Subject: Large flatbed laser cutter

Hello,

We make cutting machines for garment, leather and sign shops, and sell them from a catalogue through dealers. Our customers now ask for an open flatbed CO2 laser cutting machine that takes a whole 1300 x 2500 mm sheet. We expect to sell about 150 a year.

It should cut cloth, leather, wood and acrylic over the full 1300 x 2500 mm, and focus on stock up to 30 mm thick. We need 500 mm/s along the sheet and 600 mm/s across it, reached within 60 mm. The bed must carry 100 kg, evenly spread, with the work 650 to 820 mm above the floor. The machine works one shift a day for eight years (16,000 hours) in smoke and fibre dust.

With its controls in any position it must stay within 4.1 x 2.7 m, and 1.2 m high with the covers shut. It may weigh up to 850 kg. A crew must be able to roll it into place and level it on a poor floor. The controls must not stand in the way of loading.

It must take the sealed, water-cooled 130 W tube that our dealers stock, 80 mm in diameter and 1650 mm long. The supply is 220 V, single phase, and the machine may draw 1.2 kW. Chiller, air pump and extractor stand apart. They connect with 8 x 12 mm water hose, 6 mm air hose and two 6 inch exhaust hoses.

Operators wear laser eyewear in a controlled room. Even so, opening a cover over the beam's path must stop the beam, and an emergency stop must cut both laser and motion.

Our works does sheet metal, welding, machining, painting and assembly. Suppliers nearby cast, forge, mould, stamp, extrude, plate and make electronics.

Regards

## Design

**What has to move**

The sheet is 2.5 m long and the room 4.1 m. If the sheet moved under a fixed bridge, the machine would need more than 5 m. So the sheet lies still, a gantry runs along it (Y), and a head runs across the gantry (X).

The next question is where the 1650 mm tube lives. Fixed behind the bed, it would add up to 2.5 m of beam path as the gantry moves. I put it across the gantry, behind the head's rail. The beam leaves to the left, turns on two mirrors and runs along the rail to a third on the head. That path is 80 + 157 + 240 to 1540 mm, so at most about 1.8 m, and Y travel doesn't change it. The price is 4.6 kg more on the gantry, and water hoses and a high-voltage lead that must flex.

**A light bridge, 1.76 m between rails**

The beam is a 120 x 80 mm hollow extrusion in 6063, with 8 mm decks and 5 mm sides. Its second moment is (120 x 80³ − 110 x 64³)/12 = 2.7 million mm⁴. With the whole gantry, an estimated 51 kg, spread over 1760 mm, it sags 0.19 mm. A steel tube of 120 x 80 x 5 would be stiffer, but about 16 kg heavier over the same length. The deck also gives depth for threads, so the rail, mirrors and drive all screw to one surface.

Each end bolts to a 12 mm carriage plate on two ball blocks, on a 20 mm profile rail. A 15 mm rail and one block carry the head. At the ends of travel the blocks are still fully on their rails, and rubber buffers stand just beyond.

**Driving both sides together**

A 20 mm ball screw with 20 mm lead would need 1500 rpm. At 2.7 m long its first critical speed limits it to about 350 rpm, so screws are out. Two motors could drive two belts, but steppers without encoders would rack the gantry if one lost steps. I use one 86 mm stepper, a 20:60 belt reduction and a cross shaft with a 25 mm steel-cord belt at each end.

One motor turn moves the gantry 33.3 mm, so 500 mm/s is 900 rpm. The motor gives about 2 N m there. Through 3:1 at 90%, on a 15.9 mm pitch radius, that is 339 N, and I rate the axis at 300 N. To reach speed in 60 mm takes 2.1 m/s². Gantry and head (about 52 kg) and the rotor's inertia (about 10 kg seen at the belt) then need 130 N. That leaves 170 N for bellows and guides.

At 150 N a side, each half shaft winds up 0.03 mm at the belt. The pulley overhangs its bearing's middle by 21.5 mm. If a hard start lifts its two strands to 900 N together, the 15 mm journal sees 900 x 21.5 / 331 = 58 MPa.

X is the same in small. A 57 mm stepper, 20:60 and a 30-tooth pulley give 30 mm a turn, so 600 mm/s is 1200 rpm. Its 0.5 N m gives 94 N. The head weighs about 1 kg, and even with the rotor it needs less than 10 N.

**Focus and a clean bed**

The lens has a focal length of 63.5 mm. Its tube slides 35 mm in a sleeve and is held by a thumb screw, so the focus reaches from the bed to 35 mm above it. The red pointer rides on the lens cell, and its dot follows the focus.

Honeycomb would hold the scrap. I stand 52 aluminium blades at 50 mm pitch in three slotted bearers. Offcuts fall through the 46 mm gaps into two hoppers, which have scrap drawers below and 152.4 mm exhaust ducts to the right. A blade carries 1000/52 = 19 N over spans of 630 mm, and sags about 0.1 mm. Studs level the bearers to the nozzle.

**Frame and skins**

The frame is welded from 76.2 x 3.2 mm square tube. Half the gantry's weight at the middle of the longest span, 842 mm, bends a long tube by 0.02 mm. The rails sit on bars that are ground level after welding, so the tubes needn't be straight. Bellows cover both guides. Each has 60 folds and closes to 185 to 188 mm, partly inside the front pillars and the rear housing, so they take little length from the travel.

At 150 machines a year I avoid tooling for shapes that a laser and a brake can make: skins, doors and covers are 1.2 to 1.9 mm sheet, powder-coated. Bearing blocks, carriages and mirror mounts are milled from 6061; shafts, sleeve and nozzle are turned. Two sections earn an extrusion die: about 305 m of beam and 10.6 km of blade a year.

**Power, hoses and stopping**

Laser supply, drive supply and logic supply give 650 + 350 + 77 W. At 90% that draws 1.2 kW. They stand in the base. One cable chain on the right carries motor and signal cables, water, air and the high-voltage lead, which has its own lane; a small chain feeds the head.

With a single switch on each cover, one stuck contact could leave the beam on under an open hood. So the hood and both end housings have two magnetic switches each, one in each channel of a safety relay. The relay holds two contactors, in series ahead of the laser supply. If one switch or contactor sticks, the other still cuts the beam, and the relay doesn't start again.

A third contact of the safety relay holds two small relays. One also needs water flow, and enables the laser supply. The other lets the controller run. The emergency stop drops the safety relay, and the contactor that feeds both drives and the laser.

The console swivels 58 degrees each way on an arm at the front right, outside the bed's width.

**Building and servicing it**

The weldment is coated first. Then come electrics, rails, cross shaft, belts and carriages, and after them the nose, doors, hoppers and blades. The beam follows with its rail, head, tube and mirrors, and the covers go on last. With five screws out, the whole nose slides forward and bares the Y belts' tension screws. An end housing lifts off after three screws. The tube lies under the fixed back of the hood, and lips at both ends arch over it. So changing it is slow: hood and back come off together after seven screws, then the end housings, and then the end plates with their lips.

**Check against the brief**

- Cutting area: met. The travel is 1300 x 2500 mm in an opening of 1376 x 2590 mm. Cloth, leather, wood and acrylic are still to be cut in trials.
- Stock of 30 mm: met, with 35 mm of focus.
- Speeds: met on motor force. Reaching them within 60 mm is to be tested, as bellows friction is unknown.
- Bed load of 100 kg: met. Were the middle bearer to take it all with the blades, 1250 N, its 27 mm section at the centre tube would see 625 x 1265 / 8 / 578 = 171 MPa of 235. Work height of 650 to 820 mm: met, at 730 mm.
- Size of 4.1 x 2.7 x 1.2 m: met. It is about 3.70 x 2.39 m with the console at its worst angle, and 1.04 m high.
- Mass: about 720 kg of 850 by estimate; to be weighed.
- Rolling and levelling: not shown. Six levelling casters of 250 kg share about 820 kg with a full bed. On a poor floor three may carry the empty machine, 240 kg each at best. The worst load and the levelling stroke must be worked out, and stronger or longer casters fitted if need be.
- Controls clear of loading: met. At any angle the console stays about 840 mm from the centre line, and the opening ends at 688 mm.
- Tube, hoses and 220 V supply: met. Saddles, barbs, air union and ducts suit 80 mm, 8 x 12 mm, 6 mm and 6 inches. The 1.2 kW has no margin and is to be measured.
- 16,000 hours in dust: missed as yet, as the high-voltage lead isn't made to flex. The rest is to be tested. The X drive's front bearing carries an estimated 0.86 kN, which gives (6.9/0.86)³ million turns, or some 21,000 hours at 400 rpm.
- Beam stop: met, even with one cover switch or one laser contactor stuck.
- Emergency stop: met for the laser. The drives lose their power too, but I count the stop of motion as missed until the gantry's run-on is measured and, if need be, braked.

Some weak spots remain. The three covers share the safety relay's two channels, so opening a second cover clears the lock that a stuck switch has set. At each service every cover is therefore opened alone, and the relay's lamps must show that both channels open. Loose magnets could still hold a cover's switches closed. Coded switches that monitor themselves must replace the reed switches, to end both faults. The axes have no encoders, so lost steps go unseen until the next homing, and no brakes. The bellows' drag must be measured against the 170 N. How far the gantry runs on after an emergency stop must be measured, and may call for a brake on the Y motor. The high-voltage lead flexes with every Y stroke, and a crack in it could give a shock. It must become an earthed, screened lead made to flex at 40 kV, life-tested in the chain; it may need a wider lane, and the tube must be shown to strike and burn steadily with the screen's added capacitance. The bed is open, so the eyewear stays essential.

The model that follows has neither the screened lead, the coded switches nor a brake. The lead, the switches, the casters and the run-on must be settled before I release it.

design.py (build123d, millimetres) builds the pieces and their assembly, and ends with product, the parts list, where each made piece names the folder of its shop programs. Its other words: bodies: what moves as one, the first standing still; joins: how the copies of a body hold; joints: a tree, each at 0 in the pose drawn; stops: copies that meet at the end of a range; loops: pins that close a linkage; couples: gears, screws, belts and cables; cables: drawn only; order: each copy with the way it comes from, and how far; show: about six seconds of the product at work; slings: cloth or cord fast to two bodies; carries: the load of its use; yearly: how many are made in a year; spec: the ratings, loads, sizes and flows of such a product; drives: what moves each axis; tools: tool points with their payload. Part 1 of 7:

FILE: design.py
"""Open flatbed CO2 laser cutter, work area 1300 x 2500, with a 130 W tube in the gantry."""

import math
from functools import cache

from build123d import *


# ---- Stock gauges and threads
THIN, LINER, SKIN, GALV, STRAP, STRIP, PLATE, LUG, FOOT_T, SLAB = 1.21, 1.52, 1.9, 2.28, 3.04, 3.42, 4.76, 6.35, 7.94, 9.53
LUG_BEND = 9.5  # inner radius in quarter-inch plate
PITCH = {3: 0.5, 4: 0.7, 5: 0.8, 6: 1.0, 8: 1.25, 12: 1.75}  # ISO 261
CLEAR = {3: 3.4, 4: 4.5, 5: 5.5, 6: 6.6, 8: 9, 12: 12.5}  # ISO 273
CLINCH_NUTS = {4: (5.4, 7.9, 2), 6: (8.7, 11, 4)}  # self-clinching nuts: hole, body, height
CLINCH_HOLE, STUD_HOLE, STUD_L = CLINCH_NUTS[4][0], 5.02, 12  # self-clinching nut M4 and stud M5
RIVET_NUT_D, RIVET_NUT_L = 11, 13  # M8, as set
STANDOFF_D = {3: 4.2, 5: 7.1}
COUNTERBORE, THREAD_DEPTH = {4: 8, 5: 10}, {3: 8, 4: 12, 5: 12, 6: 10}
FINE, THREAD_LEAD, RELIEF = 1, 0.7, (2, 0.8)  # pitch, lead-in and relief of the optics' threads
LEAD, SEAT_LEAD = 0.5, 0.3  # lead-ins of shafts and of bearing seats
EDGE_BREAK = 0.3  # of cut steel sheet, before it is folded and coated; the edges are drawn square
SEAT_TIGHT, PIN_TIGHT = 0.01, 0.02  # M7 seats and k6 journals; holes for m6 pins
DRILL_POINT = 0.3  # height of a 118 degree point, in diameters

# ---- Body
HALF_W, LENGTH = 925, 3400
INNER = HALF_W - SKIN
SKIRT_Z = 90  # room for the casters
LIP_Y, LIP_H, NOSE_Z, LEAN = 125, 15, 287, 7.5
PILLAR_X, PILLAR_Y, PILLAR_Z, PILLAR_R = 708, 262, 840, 45
SIDE_Z, DECK_Z, APRON_R = 750, 730, 100
REAR_Y, LID_HINGE_Y, LID_END_Y, LID_BEVEL, LID_R = 3105, 3150, 3370, 30, 3
LID_HINGES = (-790, 0, 790)
BED_X, BED_Y, BED_HALF = 688, 1590, 1295
SILL_Z, BAY_TOP = 185, 622
BAYS = ((525, 1222), (1768, 2465))
LABEL_X, LABEL_UP, LABEL = -(PILLAR_X + HALF_W) / 2, 425, (155, 190)
CHEEK_Z, CASING_X, FLANGE_X = 630, 862, 898
NOSE_Y, NOSE_SEAM, NOSE_SCREWS = 160, 1, [(x, 170) for x in (-350, 0, 350)]
NOSE_RAIL_Y, NOSE_TAB_W, NOSE_TAB_SCREW = 155, 40, 195
CLAMP_WINDOW = (70, 110)  # in each casing, under the Y belt's clamp
BOW_D, BOW_H, BOW_R, BOW_FEET, LID_HANDLE_Z = 10, 36, 12, (-60, 60), 788

# ---- Welded frame
TUBE, TUBE_WALL, TUBE_R, VENT_D = 76.2, 3.2, 6.4, 4.5
FRAME_X = INNER - TUBE / 2
FRAME_Y = (NOSE_Y + SKIN, 3395)
BASE_Z, TOP_Z = 100, SIDE_Z - SKIN
FLOOR_Z, UNDER_Z = BASE_Z + TUBE, TOP_Z - TUBE
CROSS_HALF = INNER - TUBE
STATIONS = (470, 1272, 1716, 2518, 3360)
BED_TUBES = (-1265, 0, 1265)  # from the middle of the bed
CASTER_X, CASTER_HOLES, CASTER_PLATE = 760, 58, (90, 75)
PAD_W, PAD_H, PAD_L = 25.4, 12, 2770
WIRE_WAY, HOSE_WAY, WAY_D = (780, 540), (520, 480), 60  # x and z in the liners' walls
SHELF_Z, SHELF_LIP, SHELF_WINDOW, SHELF_WAY, SHELF_WAY_D = TOP_Z - 8, 45, (32, 112), (660, 3290), 30
LID_SWITCH, LID_MAGNET_X = (688, 3355), 700  # the magnet faces one end of the reed
SERVICE, SERVICE_Z, SERVICE_LAP = (900, 430), 425, 22
SERVICE_SCREWS = [(x, SERVICE_Z + s * (SERVICE[1] / 2 + 11)) for x in (-440, -150, 150, 440) for s in (-1, 1)]
FAN_AT, FAN, FAN_HOLES = (730, 540), 120, 105
INLET_AT, EARTH_AT, MID_EARTH, EARTH_WASHER = (760, 240), (700, 3290), (820, 1630), 0.6
BARB_D, BARB_END, CUFF_L, FITTING_THREAD = 9, 28, 13, 14  # for 8 x 12 hose
UNIONS = {"water in": (520, 300), "water out": (520, 240), "air": (520, 360)}

# ---- Doors: openings, across and along the hinge
MID_DOOR, REAR_DOOR, FRONT_DOOR = (342, 435), (650, 393), (284, 1396)
MID_DOOR_Y, REAR_DOOR_Y, FRONT_DOOR_UP = 1667, 3275, 24
DOOR_DEPTH, DOOR_GAP, HINGE_GAP = 18, 2, 4
PIVOT_X, PIVOT_Z, PIVOT_WASHER = 13, -9, 1  # concealed pivots
PIVOT_D, PIVOT_SHOULDER, PIVOT_THREAD, PIVOT_PLAY = 5, 4, 5, 0.4
LUG_IN, LUG_L, KEEPER_L = DOOR_GAP - PIVOT_WASHER - PIVOT_PLAY, 160, 76
DOOR_STUD_Z, STAY_X, STAY_EYE, STAY_D, STAY_LOOP = -10.5, 255, (39.5, 31), 4, 132
DOOR_SWING = 2 * math.degrees(math.atan2(PIVOT_X, -PIVOT_Z))
LATCH, LATCH_IN, FRONT_LATCH_UP = (30, 100), 48, 206
LATCH_D, LATCH_FLATS, LATCH_SQUARE, CAM_Z = 16, 14, 8, -20.2
CAM_W, CAM_L, CAM_MEETS, CAM_RAMP, CAM_RAMP_ANGLE = 20, 36, -48, 2.4, 22

# ---- Bed and extraction
BLADES, BLADE_PITCH, BLADE_T, BLADE_H, BLADE_L, BLADE_PLAY = 52, 50, 4, 25, 1364, 0.6
BEARERS, BEARER_HALF, BEARER_STUDS, BEARER_PLATE = (-630, 0, 630), 1290, (-22, 22), (72, 30)
BED_STUDS = [(-TUBE / 2, 0, x + dx) for x in BEARERS for dx in BEARER_STUDS]
BEARER_FOOT, BEARER_EDGE, BEARER_BELLY, BEARER_TOP = 685, 678, 640, 718
HOPPER_L, HOPPER_LAP, HOPPER_SCREW_Z, HOPPER_SCREWS = 1184, 18, 685, (-500, 0, 500)
HOPPERS = [BED_Y + y / 2 for y in (BED_TUBES[0], BED_TUBES[2])]
HOPPER_SIDE = [(125, 250), (125, 440), (BED_X, 655), (BED_X, 695)]
HOPPER_MOUTH, MOUTH_RIM, HOPPER_END_LAP = (236, 432), 4, 22
DRAWER, DRAWER_PLAY, DRAWER_GUIDE, RUNNER_W, DRAWER_PULL = (270, 460, 60), 1, (380, 35), 20, 300
DUCT_D, DUCT_WALL, DUCT_X, DUCT_Y, DUCT_Z = 152.4, 1.5, (115, 965), -95, 340  # takes a 6 inch exhaust hose
DUCT_FLANGE, DUCT_HOLES, SCREEN_SLOT, SCREEN_PITCH, SCREEN_SLOTS, SCREEN_R = 196, 124, 6, 9, 15, 68

# ---- Y guides: HGR20 rail and HGH20CA blocks
GANTRY_Y, Y_RANGE = 1290, (-855, 1645)
RAIL_X, RAIL_Y, RAIL_Z, RAIL_PITCH = 880, 1685, TOP_Z + PAD_H, 60
Y_GUIDE = dict(w=20, h=17.5, length=2680, screws=45, screw=5, bore=9.5, sunk=8.5, block=(44, 77.5, 30), holes=(32, 36), deep=6)
X_GUIDE = dict(w=15, h=15, length=1400, screws=24, screw=4, bore=7.5, sunk=5.3, block=(34, 61.4, 28), holes=(26, 26), deep=5)
Y_BLOCKS = (-40, 40)
BUFFER_D, BUFFER_H, BUFFER_Z = 20, 15, 19
STOP_W, STOP_H, STOP_SCREWS = 25.4, 28, [(-7.5, 18), (7.5, 18)]
CARRIAGE = (206, 166, 12)
CARRIAGE_Z = RAIL_Z + Y_GUIDE["block"][2]
SENSOR_D, SENSOR_L, Y_SENSOR = 12, 60, (755, GANTRY_Y + Y_RANGE[1] + CARRIAGE[1] / 2)  # under the carriage's rear edge at the end of its travel
Y_SENSOR_GAP, X_SENSOR_GAP = 1, 2.5  # to the aluminium carriage plate, and to the steel X block

# ---- Bellows
BELLOWS_X, BELLOWS_W, BELLOWS_Z, BELLOWS_H = 817, 210, 754, 76
FOLDS, FOLD_DEPTH, CLOTH, STIFFENER, BELLOWS_FRAME = 60, 27, 1, 1, 5
BELLOWS_POCKET, ANCHOR_ARCH = 100, (62, 800)  # they close into the pillars and the rear housing, to 2.9 mm a fold
BELLOWS_Y = (PILLAR_Y - BELLOWS_POCKET, REAR_Y + BELLOWS_POCKET)
BELLOWS_SCREWS, BELLOWS_SCREW_Z, END_PLATE_SCREWS, SHROUD_ARCH = (-70, 70), 818, (-55, 55), 80
TONGUE_W, TONGUE_PLAY = 18, 1.5  # of each stiffener, on the inner side of the rail's pad
CARRIAGE_END = CARRIAGE[1] / 2 + SKIN

# ---- Belts and pulleys to the HTD 3M and 5M profiles
BELT_BACK, CORD_LINE = {3: 1.2, 5: 1.65}, {3: 0.38, 5: 0.57}
HUB, HUB_SCREW, PULLEY_FLANGE = 8, 4.5, 1.5
Y_PULLEY = dict(teeth=20, pitch=5, belt=25, bore=15, hub=28, pin=4)  # pinned, as the half shafts are too long for the mill
Y_WHEEL = dict(teeth=60, pitch=5, belt=15, bore=19, hub=38)
Y_PINION = dict(teeth=20, pitch=5, belt=15, bore=14, hub=28)
X_PULLEY = dict(teeth=30, pitch=3, belt=15, bore=12, hub=24)
X_WHEEL = dict(teeth=60, pitch=3, belt=9, bore=12, hub=24)
X_PINION = dict(teeth=20, pitch=3, belt=9, bore=8, hub=18)
Y_CENTRES, X_CENTRES = 172, 75.6  # belts 550-5M and 276-3M
SHAFT_FLAT = 0.5  # of the X motor's shaft
KEYS = {12: (4, 2.5, 16), 14: (5, 3, 20), 19: (6, 3.5, 20)}  # DIN 6885 A, by shaft: width and height, depth in the shaft, length
KEY_IN, KEY_PLAY = 1, 0.3  # from the hub's face, and over the key's back
BEARINGS = {608: (8, 12.5, 22, 7), 6002: (15, 20.4, 32, 9), 6201: (12, 18.4, 32, 10)}  # bore, inner ring, outside, width


def over_teeth(pulley):
    return pulley["teeth"] * pulley["pitch"] / math.pi - 2 * CORD_LINE[pulley["pitch"]]


def belt_line(pulley):
    """From the face of a pulley's hub to the middle of its belt."""
    return HUB + PULLEY_FLANGE + pulley["belt"] / 2 + 1


def pulley_length(pulley):
    return 2 * belt_line(pulley) - HUB


def screw_seat(bore):
    """How far from the axis a pulley's set screw bears: on the key's back, or on the shaft's flat."""
    return bore / 2 + (KEYS[bore][0] - KEYS[bore][1] if bore in KEYS else -SHAFT_FLAT)


# ---- Y drive
BELT_X, SHAFT_Y, IDLER_Y = 800, 3255, 300
SHAFT_Z = CARRIAGE_Z - BELT_BACK[5] - over_teeth(Y_PULLEY) / 2
SHAFT_D, JOURNAL, X_JOURNAL = 19.05, 15 + SEAT_TIGHT, 12 + SEAT_TIGHT
CENTRE_SEAT, CENTRE_HALF = 40, 80
COUPLING_D, COUPLING_L, COUPLING_HUB = 40, 66, 22
COUPLING_X = CENTRE_HALF - COUPLING_HUB + COUPLING_L / 2
Y_HUB_X, Y_PULLEY_GAP, HALF_SHAFT_TIP = BELT_X + belt_line(Y_PULLEY), 2, 3  # the hub points outward, so that the belt runs close to the bearing
INNER_BEARING_X, OUTER_BEARING_X = 135, Y_HUB_X - pulley_length(Y_PULLEY) - Y_PULLEY_GAP
HALF_SHAFT_X = COUPLING_X + COUPLING_L / 2 - COUPLING_HUB
HALF_SHAFT_L = Y_HUB_X + HALF_SHAFT_TIP - HALF_SHAFT_X
PILLOW_T, PILLOW_R, PILLOW_HALF, PILLOW_EAR, PILLOW_HOLES, PILLOW_LIP = 15, 22, 41, 14, (-33, 33), 27
Y_MOTOR = dict(side=86, length=118, flange=10, holes=69.6, screw=5, pilot=73, shaft=14, reach=37)  # NEMA 34
X_MOTOR = dict(side=57, length=76, flange=5, holes=47.14, screw=4, pilot=38.1, shaft=8, reach=24)  # NEMA 23
HANGER_X, HANGER_W, HANGER_TOP, HANGER_SCREWS, TAKE_UP = 22, 130, 78, [(80, -48), (80, 48)], 6
Y_MOTOR_Z = SHAFT_Z - Y_CENTRES
Y_CLAMP = dict(size=(48, 90, 8), holes=[(x, y) for x in (-18, 18) for y in (-25, 25)], screw=5, pitch=5, groove=3.2, deep=2.2)  # an HTD 5M tooth is 3.05 x 2.06
X_CLAMP = dict(size=(36, 42, 5), holes=[(-13, 0), (13, 0)], screw=4, pitch=3, groove=2, deep=1.3)  # an HTD 3M tooth is 1.8 x 1.17
IDLER_L, IDLER_FLANGE, IDLER_BORE, AXLE_D, AXLE_WASHER = 31, 36, 18, 8, 1.6
AXLE_SLIP, AXLE_HEAD, AXLE_THREAD = 0.03, (13, 5.5), 11  # ISO 7379 shoulder screw, f9
IDLER_SPACER_D, IDLER_SPACER_BORE, IDLER_SPACER_L = 12, 8.2, IDLER_L - 2 * BEARINGS[608][3]
AXLE_H = SHAFT_Z - SIDE_Z
FORK_GAP, FORK_W, FORK_EARS, FORK_EAR_T, FORK_TOP = 34.4, 50, 76, 8, 10
FORK_NOSE, FORK_THROAT, FORK_BACK, FORK_SCREWS, FORK_SLOT = 10, -22, -32, [(-31.5, -15), (31.5, -15)], 12
Y_SEAT_WALL, X_SEAT_WALL, X_SEAT_T, X_SEAT_SCREWS = -61, -43, 10, [(-11, -13), (11, -13)]
Y_SEAT_HALF = CROSS_HALF + TUBE_R - math.sqrt(TUBE_R ** 2 - (TUBE_R - PLATE) ** 2) - BELT_X  # the foot's lower edge meets the long tube's corner

# ---- Gantry, measured from the middle of the beam's top
BEAM_W, BEAM_H, BEAM_HALF, BEAM_DECK, BEAM_SIDE = 120, 80, 1016, 8, 5
BEAM_Z = CARRIAGE_Z + CARRIAGE[2] + BEAM_H
BEAM_BOLTS, BEAM_DOWEL = [(x, y) for x in (750, 840) for y in (-40, 40)], 760
KEY_WAY_D, DOWEL_D, DOWEL_SLIP = 15, 6, 6.1
BEAM_END_SCREWS, COVER_SCREWS = (-22, 22), (950, 995)
HOOD_FRONT, HOOD_REAR, HOOD_LOW, HOOD_TOP, HOOD_BEVEL, HOOD_HALF, HOOD_GAP = -140, 130, -37, 138, 42, 750, 2
HOOD_HINGE_Y, HOOD_HINGES = -30, (-690, 0, 690)
HINGE_L, HINGE_T, HINGE_IN = 44, 4, 13
HINGE_HOLES = [(-12, HINGE_IN), (12, HINGE_IN)]
HINGE_PAD = (80, 22)
HOOD_RETURN, HOOD_RETURN_HALF = 10, 730  # for the fingers
SHELF_EARTH, HOUSING_EARTH_X, BACK_EARTH_X, COVER_EARTH_Z = (960, 95), 800, -700, 35
HOUSING_PLUG, HOUSING_PLUG_D = (965, -30), 45
LIP_NOTCH_D = 52  # room for the plug's barb under the housing
HOUSING_FLOOR_Z, HOUSING_FLOOR_LIP, HOUSING_FLOOR_SCREWS, HOUSING_FLOOR_SCREW_Z = HOOD_LOW + 5, 20, (-75, 75), -20
HOUSING_SWITCH, MAGNET_OFF = (996, 45), 23  # x and z; from a switch's middle to its magnet
SWITCH_STEP = 30  # between the two switches of a cover
WINDOW, WINDOW_Z = (1290, 60), 35
PANE_T, PANE_LAP, PANE_PLAY, PANE_BAR = 3, 10, 1.5, 12
PANE_BAY = [w / 2 + PANE_LAP + PANE_PLAY for w in WINDOW]
PANE_SCREWS = [(x, PANE_BAY[1] + PANE_BAR / 2) for x in (-620, -310, 0, 310, 620)]
END_BOX_HALF, END_BOX_X, END_BOX_Z = 68, 932, -BEAM_H - LINER
LIP_X, LIP_FOOT, BACK_TOP_SCREW = (734, 770), 14, (741, 60)
HOUSING_FLOOR_X = (LIP_X[0] + BEAM_HALF) / 2
TRIANGLES, TRIANGLE_Z = (-630, 630), -58
TUBE_SHELF_Y, TUBE_SHELF_NOTCH, TUBE_SHELF_SCREWS = 16, (-902, -844, 69), [(x, 37) for x in (-990, -790, -130, 130, 790, 990)]
TUBE_SHELF_SLOT = 3  # travel of the slots along the beam
BACK_SCREWS, HOUSING_SCREWS, BACK_SCREW_Z = (-700, -350, 0, 350, 700), (772, 805), -20

# ---- X drive: HGR15 rail and HGH15CA block
HEAD_X, X_TRAVEL = 540, 1300
X_RAIL_Y, X_SHAFT_X, X_IDLER_X = -37, 800, -752
HEAD_PLATE_Z, HEAD_PLATE_T, HEAD_PLATE_W, HEAD_PLATE_REAR = X_GUIDE["block"][2], 12, 60, -18
HEAD_TOP = HEAD_PLATE_Z + HEAD_PLATE_T
X_SHAFT_Z = HEAD_TOP + BELT_BACK[3] + over_teeth(X_PULLEY) / 2
X_SHIM, X_SHAFT_TIP, X_COLLAR_D = 1.6, 1.5, 17  # the collar has the abutment size of a 6201 bearing
X_PULLEY_OUT = X_SHIM + pulley_length(X_PULLEY)  # its hub points away from the bracket, so that the belt runs close to the bearing
X_BRACKET_SEAT, X_BRACKET_WEB = 25, 6
X_BRACKET_Y, X_BRACKET_T = X_RAIL_Y + X_PULLEY_OUT - belt_line(X_PULLEY), X_BRACKET_SEAT + X_SHIM
X_BRACKET_BODY, X_BRACKET_EARS, X_BRACKET_SCREWS = (-36, 112), (-56, 132), (-48, 124)
X_BRACKET_TOP, X_BRACKET_EAR, X_BRACKET_STEP = 34, 12, 40
GUARD_LOW, GUARD_SCREWS, GUARD_SLOT, GUARD_WALLS, GUARD_EARTH = 6, (-14, 24), 7, (-59, 27), (890, 55)
CIRCLIP_T, CIRCLIP_BACK, CIRCLIP_OFF, CIRCLIP_LUG, CIRCLIP_EYE, CIRCLIP_GAP = 1.2, 3.2, 0.7, 5.4, 2.5, 50  # DIN 472, 32 x 1.2; the gap in degrees between its eyes
CIRCLIP_GROOVE_D, CIRCLIP_GROOVE_W, CIRCLIP_Z = 33.7, 1.3, BEARINGS[6201][3] - X_BRACKET_SEAT
X_SENSOR_X, X_SENSOR_Y, X_SENSOR_Z, X_SENSOR_SCREWS = 675, -6, 15, [(-18, 13), (18, 13)]

# ---- Optics
LENS_Y, LASER_Y, RAY_Z, MIRROR_X = -87, 70, 66, -890
LASER_D, LASER_L, LASER_X, LASER_NECK, NECK_L, NIPPLE_R, NIPPLE_L = 80, 1650, 15, 40, 60, 30, 25
ELECTRODE_X, OUTLET_ANGLE = 800, 30
SADDLES, SADDLE_T, SADDLE_BORE, SADDLE_HALF, SADDLE_BASE = (-405, 435), 12, 84, 54, 32
CAP_SCREWS, CAP_EAR, CAP_GAP, SADDLE_SCREWS, SADDLE_SCREW_Z, FOOT_SCREWS = (-48, 48), 32, 1, (-24, 24), 17, [(-18, -41), (-18, -23)]
PRISM_LEG, PRISM_TIP, PRISM_W, PRISM_FACE, RAY_D, PRISM_BOLT = 26, 16, 48, -3.5, 14, -17
HEAD_BLOCK_SCREWS = [(-20, -17), (-20, 17)]
MIRROR_D, MIRROR_T, MIRROR_CLEAR, MIRROR_LIP, MIRROR_BACK, MIRROR_THREAD, MIRROR_THREAD_END = 25, 3, 22, -1.5, 8.5, 27, 2
ADJUSTERS, PULL_SCREWS, SPRING = [(-18.5, -18.5), (-18.5, 18.5), (18.5, 0)], [(0, -18.5), (0, 18.5)], dict(wire=0.6, outer=5.4, fitted=12, free=17, coils=7)
POST_D, POST_H, MIRROR_FOOT_SLOTS = 19.05, RAY_Z - PRISM_W / 2 - FOOT_T, (25, 45)
SLEEVE_D, SLEEVE_L, SLEEVE_BORE, SLEEVE_THREAD, SLEEVE_SPIGOT, THUMB_UP = 32, 72, 22, 27, 11, 10
FOCAL, FOCUS_RANGE, NOZZLE_GAP = 63.5, (-25, 10), 6
LENS_Z = DECK_Z - FOCUS_RANGE[0] + FOCAL - BEAM_Z
LENS_D, LENS_T, CELL_D, CELL_THREAD, CELL_FOOT, CLEAR_BORE = 20, 2, 28, 22, -15, 16
LENS_SEAT, CELL_CORE_END, CELL_THREAD_END = 20.3, 0.5, -1.2
CELL_TOP = HEAD_PLATE_Z - SLEEVE_L - FOCUS_RANGE[1] - LENS_Z
QUILL_D, QUILL_L, QUILL_SLOT, QUILL_FLOOR = 21.94, 68, 5.2, 9.5
LOCK_RING_H, LOCK_RING_WALL, LOCK_RING_HOLE = 4, 4, (2, 2)  # the holes take a pin spanner
SLEEVE_SHOULDER = -LOCK_RING_H - RELIEF[0]
NOZZLE_TIP, NOZZLE_CONE, NOZZLE_SHOULDER, NOZZLE_SPIGOT, AIR_Z = NOZZLE_GAP - FOCAL, -31, CELL_FOOT + SLEEVE_SHOULDER, -7.5, -26
NOZZLE_STEPS, NOZZLE_HOLE, NOZZLE_TIP_D = ((CLEAR_BORE, -32), (8, -47), (5.5, -54.5)), 2.5, 6
POINTER_TILT, POINTER_OUT, POINTER_PIVOT, HOLDER_W = 35, 60, 12, 20  # from the focus to the pointer's collar, and on to its pivot
POINTER_RING, POINTER_RING_Z, POINTER_PLAY, POINTER_ARM = 38, -9, 0.1, (17, 24)
POINTER_LUG, POINTER_SLIT, POINTER_SCREW_X = (29, 8), 1.5, -23.5

# ---- Cable chains
Y_CHAIN = dict(w=73, h=36, inside=(57, 25), pitch=78, bar=36, pin=10, lower=6, bend=6, upper=13, screw=4, holes=(-16, 16), end_screws=12, dividers=(-7.75, 2.75))
X_CHAIN = dict(w=23, h=15, inside=(15, 10), pitch=30, bar=12, pin=4, lower=3, bend=4, upper=21, screw=3, holes=(-6, 6), end_screws=0, dividers=())
CHAIN_TAB, CHAIN_SCREW_IN, LINK_PLAY, DIVIDER_T = 7, 12, 0.2, 1.5


def chain_height(chain):
    return chain["h"] + chain["pitch"] / math.sin(math.pi / (2 * chain["bend"]))


def chain_overhang(chain):
    """How far the moving end lies beyond the fixed one."""
    return (chain["upper"] - chain["lower"]) * chain["pitch"]


Y_CHAIN_X, Y_CHAIN_Y, TRAY_Z, TRAY_EARTH = 1064, 1895, 598, (985, 1882)
Y_CHAIN_END, Y_CHAIN_TOP = Y_CHAIN_Y - chain_overhang(Y_CHAIN) - GANTRY_Y, TRAY_Z + chain_height(Y_CHAIN) - BEAM_Z
X_CHAIN_X, X_CHAIN_Y, X_CHAIN_ARM_SCREWS = 20, 0, (-23, 23)
X_CHAIN_END, X_CHAIN_TOP = X_CHAIN_X + chain_overhang(X_CHAIN) - HEAD_X, chain_height(X_CHAIN)
TRAY_Y, TRAY_W, TRAY_SCREW_Z, TRAY_SCREWS = (1870, 3385), 185, 622, range(1930, 3300, 270)
GUSSET, GUSSETS = (170, 220), (TRAY_SCREWS[0], *STATIONS[3:])
PORT, PORT_BEFORE = (76, 36), 43  # the cables' windows, ahead of each end of the Y chain

# ---- Console
ARM_AT, ARM_ANGLE, ARM, ARM_WALL, ARM_TAIL, ARM_POST, ARM_END = (970, 470, 517), 16, (50.8, 38.1), 2.4, 42, 495, 528
COLUMN_D, COLUMN_WALL, COLUMN_TOP, COLLAR_D, COLLAR_H = 44.45, 3, 905, 50.8, 10
SOCKET_D, SOCKET_WALL, SOCKET_Z = 57.15, 5.9, 800
SOCKET_FLANGE, SOCKET_WAY_D = 130, 40
CLEVIS_W, CLEVIS_TIP, ARM_SHIM, ARM_BUSH_HOLE, ARM_BOLTS = 63.5, 25, 0.5, 16, [(0, -17), (0, 17)]
CLEVIS_HALF = ARM[1] / 2 + ARM_SHIM + PLATE
NOTCH_Y, NOTCH_H = 7.5, 12  # in the post's top, for the stop screw
CONSOLE_Z, CONSOLE_TURN, CONSOLE_TILT, KNOB_Z, SOCKET_UP = 932, 24, 40, 848, 30
SWIVEL_SCREWS = [((0, 1, 0), KNOB_Z), ((-1, 0, 0), 814)]  # the side that each comes from, and its height
COLUMN_L, COLUMN_BORE = COLUMN_TOP - ARM_AT[2] - ARM[1] / 2, COLUMN_D - 2 * COLUMN_WALL
SWIVEL_ANGLE = round(math.degrees(math.acos(2 * NOTCH_Y / COLUMN_BORE) - math.asin(6 / COLUMN_BORE)), 1)
CONSOLE, BEZEL = (330, 240, 55), 18
CASE_SCREWS, CASE_SCREW_Z, FACE_SCREWS = (-120, 120), 13, (300, 220)
CONSOLE_EARTH, CASE_EARTH = (30, 80), (30, FACE_SCREWS[1] / 2)
KEYPAD_AT, KEYPAD, KEYPAD_CUT, KEYPAD_STUDS = (-50, -38), (170, 110), (140, 92), (156, 96)
METERS, METER, METER_D, METER_DEPTH, METER_STUDS = [(-92, 60), (-14, 60)], (64, 56), 48, 34, [(-26, -20), (26, -20)]
BUTTONS, BUTTON_D = {"Stop button": (100, 50), "Key switch": (100, -10), "Reset button": (100, -62)}, 22  # IEC 60947-5-1
USB_AT = (70, 34)
HANDLE_D, HANDLE_X, HANDLE_Y, HANDLE_Z, HANDLE_R, HANDLE_TOE, RUNG_D, RUNGS = 15.875, 215, (-150, 105), 22, 32, 75, 9.525, BOW_FEET
HANDLE_WALL, HANDLE_STRIP = 1.6, (220, 24)
CONSOLE_WAY, CONSOLE_WAY_D, ARM_WAY_Y, ARM_WAY_D = (580, ARM_AT[2]), 30, 5 - ARM_POST, 25  # for the cables

# ---- Electrical bay
WALL_X, WALL, PLATE_GAP = 600, (700, 412), 12
PANEL_AT, PANEL, PANEL_HOLES = (2950, 382), (600, 370), (580, 350)
DUCT, DUCT_SLOT, DUCT_PITCH, DUCT_SCREWS = (560, 40, 40), 10, 20, (-200, 0, 200)
UNITS = {  # place on the plate, and case
    "Motion controller": ((-170, 105), (180, 110, 40)),
    "X driver": ((90, 105), (34, 104, 75)),
    "Y driver": ((170, 105), (48, 130, 97)),
    "Drive supply": ((-170, -105), (215, 115, 50)),
    "Mains filter": ((250, -105), (50, 85, 35)),
    "Safety relay": ((130, 105), (22.5, 100, 121)),
    "First laser contactor": ((220, 105), (45, 77, 85)),
    "Second laser contactor": ((267, 105), (45, 77, 85)),
}
UNIT_EAR, UNIT_BASE = 7, 2
SOCKETS = {"Motion controller": range(-240, -90, DUCT_PITCH), "X driver": (80, 100), "Y driver": (160, 180)}  # across the plate
PLUG_W, PLUG_H, PLUG_KEY, PLUG_Z, PLUG_IN, PLUG_OUT, POLE_PITCH = 10, 32, 3, 21, 8, 10, 5.08
DIN_AT, DIN_L, DIN_SCREWS = (85, -105), 250, (-116, 116)  # EN 60715, 35 x 7.5
DIN_UNITS = {"Logic supply": (0, (40, 125, 102)), "Contactor": (50, (45, 77, 85)), "Terminal row": (110, (62, 48, 45)), "Breaker": (170, (36, 82, 72))}
BOARD_AT, BOARD, BOARD_HOLES, BOARD_UP = (-10, 95), (132, 60, 1.6), (124, 50), 10
BOARD_PLUGS = {"POINTER": 2, "24V IN": 4, "HOOD": 7, "FLOW": 5, "ENABLE": 6, "DOOR": 3}  # JST XH, from the left; no two have the same number of poles
BOARD_PLUG_Y = -24
HV_AT, HV_SUPPLY, HV_HOLES = (600, 1495), (350, 243, 97), (366, 200)
FLOW_AT, FLOW_SWITCH = (520, 3150), (36, 70, 44)

# ---- Directions
UP, DOWN, LEFT, RIGHT, FORE, AFT = (0, 0, 1), (0, 0, -1), (-1, 0, 0), (1, 0, 0), (0, -1, 0), (0, 1, 0)
SIDES = (-1, 1)
CUT = Mode.SUBTRACT
ON_BASE = (Align.CENTER, Align.CENTER, Align.MIN)


# ======================================================================== Sketches and features
def tan(angle):
    return math.tan(math.radians(angle))


def corners(w, h):
    return [(x * w / 2, y * h / 2) for x in SIDES for y in SIDES]


def row(count, pitch):
    return [(k - (count - 1) / 2) * pitch for k in range(count)]


def both_ways(half):
    """A run of points and its mirror image, from left to right."""
    return [(-p[0], *p[1:]) for p in reversed(half)] + list(half)


def outline(points):
    """A closed sketch; a third number rounds that corner."""
    points = list(points)
    if sum(a[0] * b[1] - a[1] * b[0] for a, b in zip(points, points[1:] + points[:1])) < 0:
        points.reverse()
    with BuildSketch() as sketch:
        Polygon(*[p[:2] for p in points], align=None)
        for x, y, radius in (p for p in points if len(p) == 3):
            fillet(min(sketch.vertices(), key=lambda v: math.hypot(v.X - x, v.Y - y)), radius)
    return sketch.sketch


def sheet_faces(line, t, r=None):
    """Both faces of a sheet that lies left of the line. Bends have the inner radius r; a third number is a roll's outer radius."""
    points = [Vector(p[0], p[1]) for p in line]
    lefts = [Vector(a.Y - b.Y, b.X - a.X).normalized() for a, b in zip(points, points[1:])]
    near, far = [], []
    for given, p, a, b in zip(line, points, lefts[:1] + lefts, lefts + lefts[-1:]):
        q, turn = p + (a + b) * (t / (1 + a.dot(b))), a.cross(b).Z
        inner = given[2] - t if len(given) == 3 else r or t
        near.append((p.X, p.Y, inner + t * (turn > 0)) if turn else (p.X, p.Y))
        far.append((q.X, q.Y, inner + t * (turn < 0)) if turn else (q.X, q.Y))
    return near, far


def folded(line, t, r=None):
    """The section of a folded sheet."""
    near, far = sheet_faces(line, t, r)
    return outline(near + far[::-1])


def rectangles(w, h, points=((0, 0),), r=0):
    with BuildSketch() as sketch:
        with Locations(*points):
            RectangleRounded(w, h, r) if r else Rectangle(w, h)
    return sketch.sketch


def slots(d, travel, points=((0, 0),), angle=0):
    with BuildSketch() as sketch:
        with Locations(*points):
            SlotCenterToCenter(travel, d, rotation=angle)
    return sketch.sketch


def hexagon(flats):
    with BuildSketch() as sketch:
        RegularPolygon(flats / 2, 6, major_radius=False)
    return sketch.sketch


def double_d(d, flats):
    with BuildSketch() as sketch:
        Circle(d / 2)
        Rectangle(flats, d, mode=Mode.INTERSECT)
    return sketch.sketch


def extrude_x(sketch, x0, x1, mode=Mode.ADD):
    """Extrudes a sketch drawn in y and z."""
    extrude(Plane.YZ.offset(x0) * sketch, amount=x1 - x0, dir=RIGHT, mode=mode)


def extrude_y(sketch, y0, y1, mode=Mode.ADD):
    """Extrudes a sketch drawn in x and z."""
    extrude(Plane.XZ.offset(-y0) * sketch, amount=y1 - y0, dir=AFT, mode=mode)


def extrude_z(sketch, z0, z1, mode=Mode.ADD):
    extrude(Plane.XY.offset(z0) * sketch, amount=z1 - z0, dir=UP, mode=mode)


def revolve_z(profile, mode=Mode.ADD):
    """Revolves (radius, z) points about z."""
    revolve(Plane.XZ * outline(profile), Axis.Z, mode=mode)


def block(x, y, z, mode=Mode.ADD):
    """A box between three pairs of bounds."""
    with Locations((sum(x) / 2, sum(y) / 2, sum(z) / 2)):
        Box(*(abs(b - a) for a, b in (x, y, z)), mode=mode)


def boss(d, points, way, length, mode=Mode.ADD):
    with Locations(*[Plane(p, z_dir=way) for p in points]):
        Cylinder(d / 2, length, align=ON_BASE, mode=mode)


def disc(d, z0, z1, mode=Mode.ADD):
    boss(d, [(0, 0, z0)], UP, z1 - z0, mode)


def holes(d, points, way, depth):
    boss(d, points, way, depth, CUT)


def blind_threads(d, points, way):
    """Drilled three pitches deeper than they are tapped."""
    core, drilled = d - PITCH[d], THREAD_DEPTH[d] + 3 * PITCH[d]
    holes(d, points, way, THREAD_DEPTH[d])
    holes(core, points, way, drilled)
    with Locations(*[Plane(p, z_dir=way).offset(drilled) for p in points]):
        Cone(core / 2, 0, DRILL_POINT * core, align=ON_BASE, mode=CUT)


def at_z(points, z):
    return [(x, y, z) for x, y in points]


def pan(x0, x1, half, depth, t):
    """A sheet under z = 0 with four flanges folded down and relieved corners."""
    relief = 2.5 * t
    extrude_y(folded([(x1, -depth), (x1, 0), (x0, 0), (x0, -depth)], t), relief - half, half - relief)
    extrude_x(folded([(half, -depth), (half, 0), (-half, 0), (-half, -depth)], t), x0 + relief, x1 - relief)


# ======================================================================== Frame
def square_tube(length):
    with BuildPart() as tube:
        with BuildSketch():
            RectangleRounded(TUBE, TUBE, TUBE_R)
            offset(amount=-TUBE_WALL, mode=CUT)
        extrude(amount=length / 2, both=True)
    return tube.part


LONG_TUBE_THREAD = (0, TUBE / 2, NOSE_TAB_SCREW - sum(FRAME_Y) / 2)


def make_long_tube():
    with BuildPart() as tube:
        add(square_tube(FRAME_Y[1] - FRAME_Y[0]))
        holes(5, [LONG_TUBE_THREAD], FORE, TUBE_WALL)
    return tube.part


def vented_tube(length):
    """A tube that is welded shut at both ends breathes through a hole."""
    with BuildPart() as tube:
        add(square_tube(length))
        holes(VENT_D, [(TUBE / 2, 0, 0)], LEFT, TUBE_WALL)
    return tube.part


def make_leg():
    return vented_tube(UNDER_Z - FLOOR_Z)


def make_cross_tube():
    return vented_tube(2 * CROSS_HALF)


def make_bed_tube():
    with BuildPart() as tube:
        add(square_tube(2 * FRAME_X))
        holes(RIVET_NUT_D, BED_STUDS, RIGHT, TUBE_WALL)
    return tube.part


def make_tube_cap():
    with BuildPart() as cap:
        extrude_z(rectangles(TUBE, TUBE, r=TUBE_R), 0, SKIN)
    return cap.part


def make_caster_plate():
    with BuildPart() as plate:
        extrude_z(rectangles(*CASTER_PLATE, r=6), 0, SLAB)
        holes(6, at_z(corners(CASTER_HOLES, CASTER_HOLES), 0), UP, SLAB)
    return plate.part


def stops(guide, rail=Location()):
    """Beyond each end of a rail, with y pointing away from it."""
    return [rail * Rot(0, 0, turn) * Pos(0, guide["length"] / 2 + 0.5 + BUFFER_H) for turn in (180, 0)]


def stop_screws(places):
    return [tuple((place * Pos(*at)).position)[:2] for place in places for at in STOP_SCREWS]


def make_end_stop():
    with BuildPart() as stop:
        block((-STOP_W / 2, STOP_W / 2), (0, STOP_W), (0, STOP_H))
        blind_threads(6, [(0, 0, BUFFER_Z)], AFT)
        holes(CLEAR[5], at_z(STOP_SCREWS, 0), UP, STOP_H)
    return stop.part


def make_rail_pad():
    with BuildPart() as pad:
        Box(PAD_W, PAD_L, PAD_H, align=ON_BASE)
        holes(5, [(0, y, PAD_H) for y in row(Y_GUIDE["screws"], RAIL_PITCH)], DOWN, PAD_H)
        holes(5, at_z(stop_screws(stops(Y_GUIDE)), PAD_H), DOWN, PAD_H)
    return pad.part


def make_y_idler_seat():
    """Its foot reaches the long tube, and a fillet weld along it takes the belt's pull into the frame"""
    top, back, end = -AXLE_H - SKIN, Y_SEAT_WALL - PLATE, FORK_NOSE + 5
    with BuildPart() as seat:
        extrude_x(folded([(back, 14), (back, top - PLATE), (end, top - PLATE)], PLATE), -42, 42)
        block((-Y_SEAT_HALF, Y_SEAT_HALF), (back + 2.5 * PLATE, end), (top - PLATE, top))
        holes(5, at_z(FORK_SCREWS, top), DOWN, PLATE)
        holes(CLEAR[5], [(0, back, 0)], AFT, PLATE)
    return seat.part


PILLOW_FACES = [(s * x, s * way) for x, way in ((CENTRE_SEAT, 1), (OUTER_BEARING_X, -1), (INNER_BEARING_X, 1)) for s in SIDES]  # open face, and the way the block runs from it
PILLOW_SCREWS = [(x + way * PILLOW_T / 2, y) for x, way in PILLOW_FACES for y in PILLOW_HOLES]


def make_drive_shelf():
    front, rear = REAR_Y + 2 - SHAFT_Y, STATIONS[-1] - TUBE / 2 - SHAFT_Y
    with BuildPart() as shelf:
        extrude_x(folded([(rear, 0), (front, 0), (front, -SHELF_LIP)], LUG, LUG_BEND), -CROSS_HALF, CROSS_HALF)
        extrude_z(rectangles(*SHELF_WINDOW, r=8), -LUG, 0, CUT)
        holes(6, at_z(PILLOW_SCREWS, 0), DOWN, LUG)
        holes(CLEAR[6], at_z(HANGER_SCREWS, 0), DOWN, LUG)
        holes(SHELF_WAY_D, [(SHELF_WAY[0], SHELF_WAY[1] - SHAFT_Y, 0)], DOWN, LUG)
    return shelf.part


LINER_HALF = (STATIONS[1] - STATIONS[0] - TUBE) / 2


def liner_sheet(side):
    """Floor and walls of half a bay, cut out round the hopper. The walls reach up under the casing, to keep hands from the wiring."""
    channel = [(BED_X + 4, DECK_Z - 4), (PILLAR_X + 4, DECK_Z - 4), (PILLAR_X + 4, TOP_Z)]
    edge = [*((x + 4, z - 4) for x, z in HOPPER_SIDE[:-1]), *channel]
    extrude_x(folded(both_ways([(LINER_HALF, 0), (LINER_HALF, TOP_Z - 2 - FLOOR_Z)]), LINER), *sorted((0, side * INNER)))
    extrude_y(outline(both_ways([(x, z - FLOOR_Z) for x, z in edge])), -LINER_HALF, LINER_HALF, CUT)
    block((side * (CROSS_HALF - 2), side * INNER), (-LINER_HALF, LINER_HALF), (UNDER_Z - FLOOR_Z, TOP_Z), CUT)


def make_left_liner():
    with BuildPart() as liner:
        liner_sheet(-1)
    return liner.part


def make_right_liner():
    with BuildPart() as liner:
        liner_sheet(1)
        holes(WAY_D, [(x, -LINER_HALF, z - FLOOR_Z) for x, z in (WIRE_WAY, HOSE_WAY)], AFT, 2 * LINER_HALF)
    return liner.part


def floor_sheet(span):
    """Laps both cross tubes, and is notched round the legs."""
    extrude_z(rectangles(2 * INNER, span - 40), 0, SKIN)
    extrude_z(rectangles(TUBE + 12, TUBE + 12, corners(2 * FRAME_X, span)), 0, SKIN, CUT)


MID_FLOOR_Y, REAR_FLOOR_Y = (STATIONS[1] + STATIONS[2]) / 2, (STATIONS[3] + STATIONS[4]) / 2
HV_SCREWS = [(HV_AT[0] + x, HV_AT[1] + y) for x, y in corners(*HV_HOLES)]
FLOW_SCREWS = [(FLOW_AT[0] + s * (FLOW_SWITCH[0] / 2 + UNIT_EAR), FLOW_AT[1]) for s in SIDES]


def make_middle_floor():
    with BuildPart() as floor:
        floor_sheet(STATIONS[2] - STATIONS[1])
        holes(CLINCH_HOLE, [(x, y - MID_FLOOR_Y, 0) for x, y in HV_SCREWS], UP, SKIN)
        holes(STUD_HOLE, [(s * MID_EARTH[0], MID_EARTH[1] - MID_FLOOR_Y, 0) for s in SIDES], UP, SKIN)
    return floor.part


def make_rear_floor():
    with BuildPart() as floor:
        floor_sheet(STATIONS[4] - STATIONS[3])
        holes(CLINCH_HOLE, [(x, y - REAR_FLOOR_Y, 0) for x, y in FLOW_SCREWS], UP, SKIN)
        holes(STUD_HOLE, [(EARTH_AT[0], EARTH_AT[1] - REAR_FLOOR_Y, 0)], UP, SKIN)
    return floor.part


def make_cabinet_wall():
    with BuildPart() as wall:
        extrude_y(folded([(-40, 0), (0, 0), (0, WALL[1]), (-20, WALL[1])], SKIN), -WALL[0] / 2, WALL[0] / 2)
        holes(STANDOFF_D[5], [(0, y, PANEL_AT[1] + z - FLOOR_Z - SKIN) for y, z in corners(*PANEL_HOLES)], LEFT, SKIN)
    return wall.part


# ======================================================================== Skins
def nose(top, radius):
    """The front of the body in y and z, from its rolled top down to the skirt."""
    return [((top - NOSE_Z) * tan(LEAN), top, radius), (0, NOSE_Z), (LIP_Y, SKIRT_Z + LIP_H), (LIP_Y, SKIRT_Z)]


def side_sheet():
    """The right side wall, outside at x = 0, with its top flange and both doorways."""
    edge = SIDE_Z - 3 * SKIN
    extrude_x(outline([(NOSE_Y, SIDE_Z, SKIN), (NOSE_Y, SKIRT_Z, SKIN), (LENGTH, SKIRT_Z), (LENGTH, SIDE_Z, 2 * SKIN), (LID_END_Y, SIDE_Z),
                       (LID_END_Y, PILLAR_Z - LID_BEVEL), (LID_END_Y - LID_BEVEL, PILLAR_Z), (REAR_Y, PILLAR_Z, 2 * SKIN),
                       (REAR_Y, edge), (PILLAR_Y, edge), (PILLAR_Y, SIDE_Z, SKIN)]), -SKIN, 0)
    extrude_y(folded([(0, edge), (0, SIDE_Z), (FLANGE_X - HALF_W, SIDE_Z)], SKIN), PILLAR_Y + 2, REAR_Y - 2)
    for y, (w, h) in ((MID_DOOR_Y, MID_DOOR), (REAR_DOOR_Y, REAR_DOOR)):
        block((-SKIN, 0), (y - w, y), (SILL_Z, SILL_Z + h), CUT)


def make_left_panel():
    with BuildPart() as panel:
        side_sheet()
        for bay in BAYS:
            block((-SKIN, 0), bay, (SILL_Z, BAY_TOP), CUT)
        mirror(about=Plane.YZ, mode=Mode.REPLACE)
    return panel.part


DUCTS = [y + DUCT_Y for y in HOPPERS]
DUCT_FLANGE_SCREWS = [(y + a, DUCT_Z + b) for y in DUCTS for a, b in corners(DUCT_HOLES, DUCT_HOLES)]
SIDE_PORT = (Y_CHAIN_Y - PORT_BEFORE, TRAY_Z + Y_CHAIN["h"] / 2)


def make_right_panel():
    with BuildPart() as panel:
        side_sheet()
        holes(DUCT_D + 6, [(0, y, DUCT_Z) for y in DUCTS], LEFT, SKIN)
        holes(CLINCH_HOLE, [(0, y, z) for y, z in DUCT_FLANGE_SCREWS] + [(0, y, TRAY_SCREW_Z) for y in TRAY_SCREWS], LEFT, SKIN)
        holes(CONSOLE_WAY_D, [(0, *CONSOLE_WAY)], LEFT, SKIN)
        extrude_x(rectangles(*PORT, [SIDE_PORT], 8), -SKIN, 0, CUT)
        extrude_x(rectangles(CLEVIS_W + 6, 2 * CLEVIS_HALF + 6, [ARM_AT[1:]], 2), -SKIN, 0, CUT)  # the clevis is welded to the leg behind
    return panel.part


SKIRT_HALF, LEDGE_X = BED_Y - PILLAR_Y, PILLAR_X + SKIN


def make_bed_skirt():
    """The ledge beside the bed, and the flange that carries the hoppers."""
    with BuildPart() as skirt:
        extrude_y(folded([(LEDGE_X, DECK_Z), (BED_X, DECK_Z), (BED_X, UNDER_Z)], SKIN), -SKIRT_HALF, SKIRT_HALF)
        holes(CLINCH_HOLE, [(BED_X, y + dy - BED_Y, HOPPER_SCREW_Z) for y in HOPPERS for dy in HOPPER_SCREWS], RIGHT, SKIN)
    return skirt.part


def casing_sheet():
    """The top of the right side beam."""
    extrude_y(folded([(CASING_X, SIDE_Z), (PILLAR_X, SIDE_Z), (PILLAR_X, DECK_Z)], SKIN), PILLAR_Y, REAR_Y)
    holes(CLEAR[6], [(BELT_X + x, IDLER_Y + y, SIDE_Z) for x, y in FORK_SCREWS], DOWN, SKIN)
    extrude_z(rectangles(*CLAMP_WINDOW, [(BELT_X, GANTRY_Y)], 10), TOP_Z, SIDE_Z, CUT)  # reached through the middle door


def make_right_casing():
    with BuildPart() as casing:
        casing_sheet()
        holes(CLEAR[SENSOR_D], [(*Y_SENSOR, SIDE_Z)], DOWN, SKIN)
    return casing.part


def make_left_casing():
    with BuildPart() as casing:
        casing_sheet()
        mirror(about=Plane.YZ, mode=Mode.REPLACE)
    return casing.part


# Pillars, cheeks, nose sides and apron are one weldment. With five screws out it slides forward, and bares the Y tension screws and the bellows' ends.
PILLAR_LINE = [(PILLAR_Y, PILLAR_Z), *nose(PILLAR_Z, PILLAR_R)]


def make_pillar():
    half = (INNER - PILLAR_X) / 2
    with BuildPart() as pillar:
        extrude_x(folded(PILLAR_LINE, SKIN), -half, half)
    return pillar.part


def make_pillar_cheek():
    inside = sheet_faces([*PILLAR_LINE[:2], ((CHEEK_Z - NOSE_Z) * tan(LEAN), CHEEK_Z)], SKIN)[1]
    with BuildPart() as cheek:
        extrude_x(outline([(PILLAR_Y, CHEEK_Z), *inside]), -SKIN / 2, SKIN / 2)
    return cheek.part


def make_nose_side():
    y, z = NOSE_Y - NOSE_SEAM, SIDE_Z + NOSE_SEAM
    with BuildPart() as side:
        extrude_x(outline([*PILLAR_LINE[1:], (y, SKIRT_Z, SKIN), (y, z), (PILLAR_Y, z, SKIN), (PILLAR_Y, PILLAR_Z, SKIN)]), -SKIN / 2, SKIN / 2)
    return side.part


def make_nose_tab():
    with BuildPart() as tab:
        extrude_z(outline(both_ways([(NOSE_TAB_W / 2, LIP_Y + SKIN - NOSE_TAB_SCREW), (NOSE_TAB_W / 2, NOSE_TAB_W / 2, 8)])), -STRAP, 0)
        disc(CLEAR[6], -STRAP, 0, CUT)
    return tab.part


def make_nose_rail():
    """Stands on the front bed tube, and carries the apron"""
    edge, top = BED_Y - BED_HALF, DECK_Z - SKIN
    with BuildPart() as rail:
        extrude_x(folded([(edge, UNDER_Z), (edge, top), (NOSE_RAIL_Y, top)], STRAP), -BED_X, BED_X)
        holes(CLINCH_NUTS[6][0], at_z(NOSE_SCREWS, top), DOWN, STRAP)
    return rail.part


def make_bellows_anchor():
    """Holds the fixed end of a bellows at y = 0; its two feet carry the folds on to the casing"""
    arch, high = ANCHOR_ARCH
    with BuildPart() as anchor:
        extrude_x(folded([(-SKIN, BELLOWS_Z + BELLOWS_H), (-SKIN, TOP_Z), (BELLOWS_POCKET, TOP_Z)], SKIN), -BELLOWS_W / 2, BELLOWS_W / 2)
        block((-arch, arch), (-SKIN, BELLOWS_POCKET), (TOP_Z, high), CUT)
        holes(CLEAR[4], [(x, 0, BELLOWS_SCREW_Z) for x in BELLOWS_SCREWS], FORE, SKIN)
    return anchor.part


FACE = Pos(0, 0, NOSE_Z) * Rot(90 - LEAN, 0, 0)  # the leaning front: x across, y up the slope, z outward


def make_apron():
    edge = BED_Y - BED_HALF
    with BuildPart() as apron:
        extrude_x(folded([(edge, DECK_Z), *nose(DECK_Z, APRON_R)], SKIN), -PILLAR_X, PILLAR_X)
        holes(CLEAR[6], at_z(NOSE_SCREWS, DECK_Z), DOWN, SKIN)
        for s in SIDES:
            block((s * BED_X, s * PILLAR_X), (PILLAR_Y, edge), (UNDER_Z, DECK_Z), CUT)
        with BuildSketch(Plane(FACE)):
            with Locations((0, FRONT_DOOR_UP + FRONT_DOOR[0] / 2)):
                Rectangle(FRONT_DOOR[1], FRONT_DOOR[0])
        extrude(amount=-SKIN, mode=CUT)
    return apron.part


def make_rear_deck():
    edge = BED_Y + BED_HALF
    with BuildPart() as deck:
        extrude_x(folded([(REAR_Y, DECK_Z), (edge, DECK_Z), (edge, UNDER_Z)], SKIN), -LEDGE_X, LEDGE_X)
        for s in SIDES:
            block((s * BED_X, s * LEDGE_X), (edge, BED_Y + SKIRT_HALF), (UNDER_Z, DECK_Z), CUT)
    return deck.part

def hinge_holes(places, y, z, way):
    return [(x + dx, y + way * dy, z) for x in places for dx, dy in HINGE_HOLES]


def make_rear_wall():
    with BuildPart() as wall:
        extrude_x(folded([(LID_HINGE_Y - 1, PILLAR_Z), (REAR_Y, PILLAR_Z), (REAR_Y, DECK_Z - SKIN)], SKIN), -INNER, INNER)
        for s in SIDES:
            block((s * LEDGE_X, s * INNER), (REAR_Y, REAR_Y + SKIN), (UNDER_Z, BELLOWS_Z + BELLOWS_H + DOOR_GAP), CUT)  # the bellows run in here
        holes(CLEAR[4], hinge_holes(LID_HINGES, LID_HINGE_Y, PILLAR_Z, -1), DOWN, SKIN)
    return wall.part


def make_rear_lid():
    line = [(LID_END_Y, SIDE_Z), (LID_END_Y, PILLAR_Z - LID_BEVEL), (LID_END_Y - LID_BEVEL, PILLAR_Z), (LID_HINGE_Y + 1, PILLAR_Z)]
    with BuildPart() as lid:
        extrude_x(folded(line, THIN, LID_R), DOOR_GAP - INNER, INNER - DOOR_GAP)
        holes(CLEAR[4], hinge_holes(LID_HINGES, LID_HINGE_Y, PILLAR_Z, 1), DOWN, THIN)
        holes(CLEAR[5], [(x, LID_END_Y, LID_HANDLE_Z) for x in BOW_FEET], FORE, THIN)
    return lid.part


def make_rear_panel():
    with BuildPart() as panel:
        extrude_x(folded([(0, SKIRT_Z), (0, SIDE_Z), (-60, SIDE_Z)], SKIN), -INNER, INNER)
        extrude_y(rectangles(*SERVICE, [(0, SERVICE_Z)], 10), -SKIN, 0, CUT)
        holes(CLINCH_HOLE, [(x, 0, z) for x, z in SERVICE_SCREWS], FORE, SKIN)
        extrude_y(slots(6, 82, [(FAN_AT[0], FAN_AT[1] + z) for z in row(9, 10)]), -SKIN, 0, CUT)
        holes(CLEAR[4], [(FAN_AT[0] + x, 0, FAN_AT[1] + z) for x, z in corners(FAN_HOLES, FAN_HOLES)], FORE, SKIN)
        holes(16.5, [(x, 0, z) for x, z in (INLET_AT, *UNIONS.values())], FORE, SKIN)
    return panel.part


def make_service_panel():
    with BuildPart() as panel:
        extrude_y(rectangles(SERVICE[0] + 2 * SERVICE_LAP, SERVICE[1] + 2 * SERVICE_LAP, r=8), 0, LINER)
        extrude_y(slots(6, 70, [(x, 130) for x in row(16, 16)], 90), 0, LINER, CUT)
        holes(CLEAR[4], [(x, 0, z - SERVICE_Z) for x, z in SERVICE_SCREWS], AFT, LINER)
    return panel.part


def make_chain_tray():
    with BuildPart() as tray:
        extrude_y(folded([(0, 38), (0, -SKIN), (TRAY_W, -SKIN), (TRAY_W, 25)], SKIN), *TRAY_Y)
        block((0, 12), (TRAY_Y[0], Y_CHAIN_Y + 10), (-SKIN, 38), CUT)
        holes(CLEAR[4], [(0, y, TRAY_SCREW_Z - TRAY_Z) for y in TRAY_SCREWS], RIGHT, SKIN)
        holes(CLINCH_HOLE, [(Y_CHAIN_X - HALF_W + x, Y_CHAIN_Y - CHAIN_SCREW_IN, 0) for x in Y_CHAIN["holes"]], DOWN, SKIN)
        holes(STUD_HOLE, [(TRAY_EARTH[0] - HALF_W, TRAY_EARTH[1], 0)], DOWN, SKIN)
    return tray.part


def make_tray_gusset():
    out, down = GUSSET
    with BuildPart() as gusset:
        extrude_y(outline([(0, 0), (out, 0), (out, -15, 8), (15, -down, 8), (0, -down)]), -STRAP / 2, STRAP / 2)
    return gusset.part


# ======================================================================== Doors: x from the hinge edge, y along it, z outward
def latch_places(size):
    """Each latch's x points at its keeper."""
    if size == FRONT_DOOR:
        return [Pos(FRONT_LATCH_UP, s * (size[1] / 2 - LATCH_IN)) * Rot(0, 0, s * 90) for s in SIDES]
    return [Pos(size[0] - LATCH_IN, 0)]


def door_pan(size):
    half = size[1] / 2 - DOOR_GAP
    pan(HINGE_GAP, size[0] - DOOR_GAP, half, DOOR_DEPTH, THIN)
    holes(PIVOT_D + PIVOT_PLAY, [(PIVOT_X, -half, PIVOT_Z)], AFT, 2 * half)
    for place in latch_places(size):
        extrude_z(place * double_d(LATCH_D + 0.3, LATCH_FLATS + 0.3), -THIN, 0, CUT)


DOOR_EARTH, STAY_Y = (HINGE_GAP, 0, DOOR_STUD_Z), FRONT_DOOR[1] / 2 - DOOR_GAP


def make_front_door():
    with BuildPart() as door:
        door_pan(FRONT_DOOR)
        holes(STUD_HOLE, [(STAY_X, -STAY_Y, DOOR_STUD_Z)], AFT, 2 * STAY_Y)
    return door.part


def make_middle_door():
    with BuildPart() as door:
        door_pan(MID_DOOR)
        holes(STUD_HOLE, [DOOR_EARTH], RIGHT, THIN)
    return door.part


def make_rear_door():
    with BuildPart() as door:
        door_pan(REAR_DOOR)
    return door.part
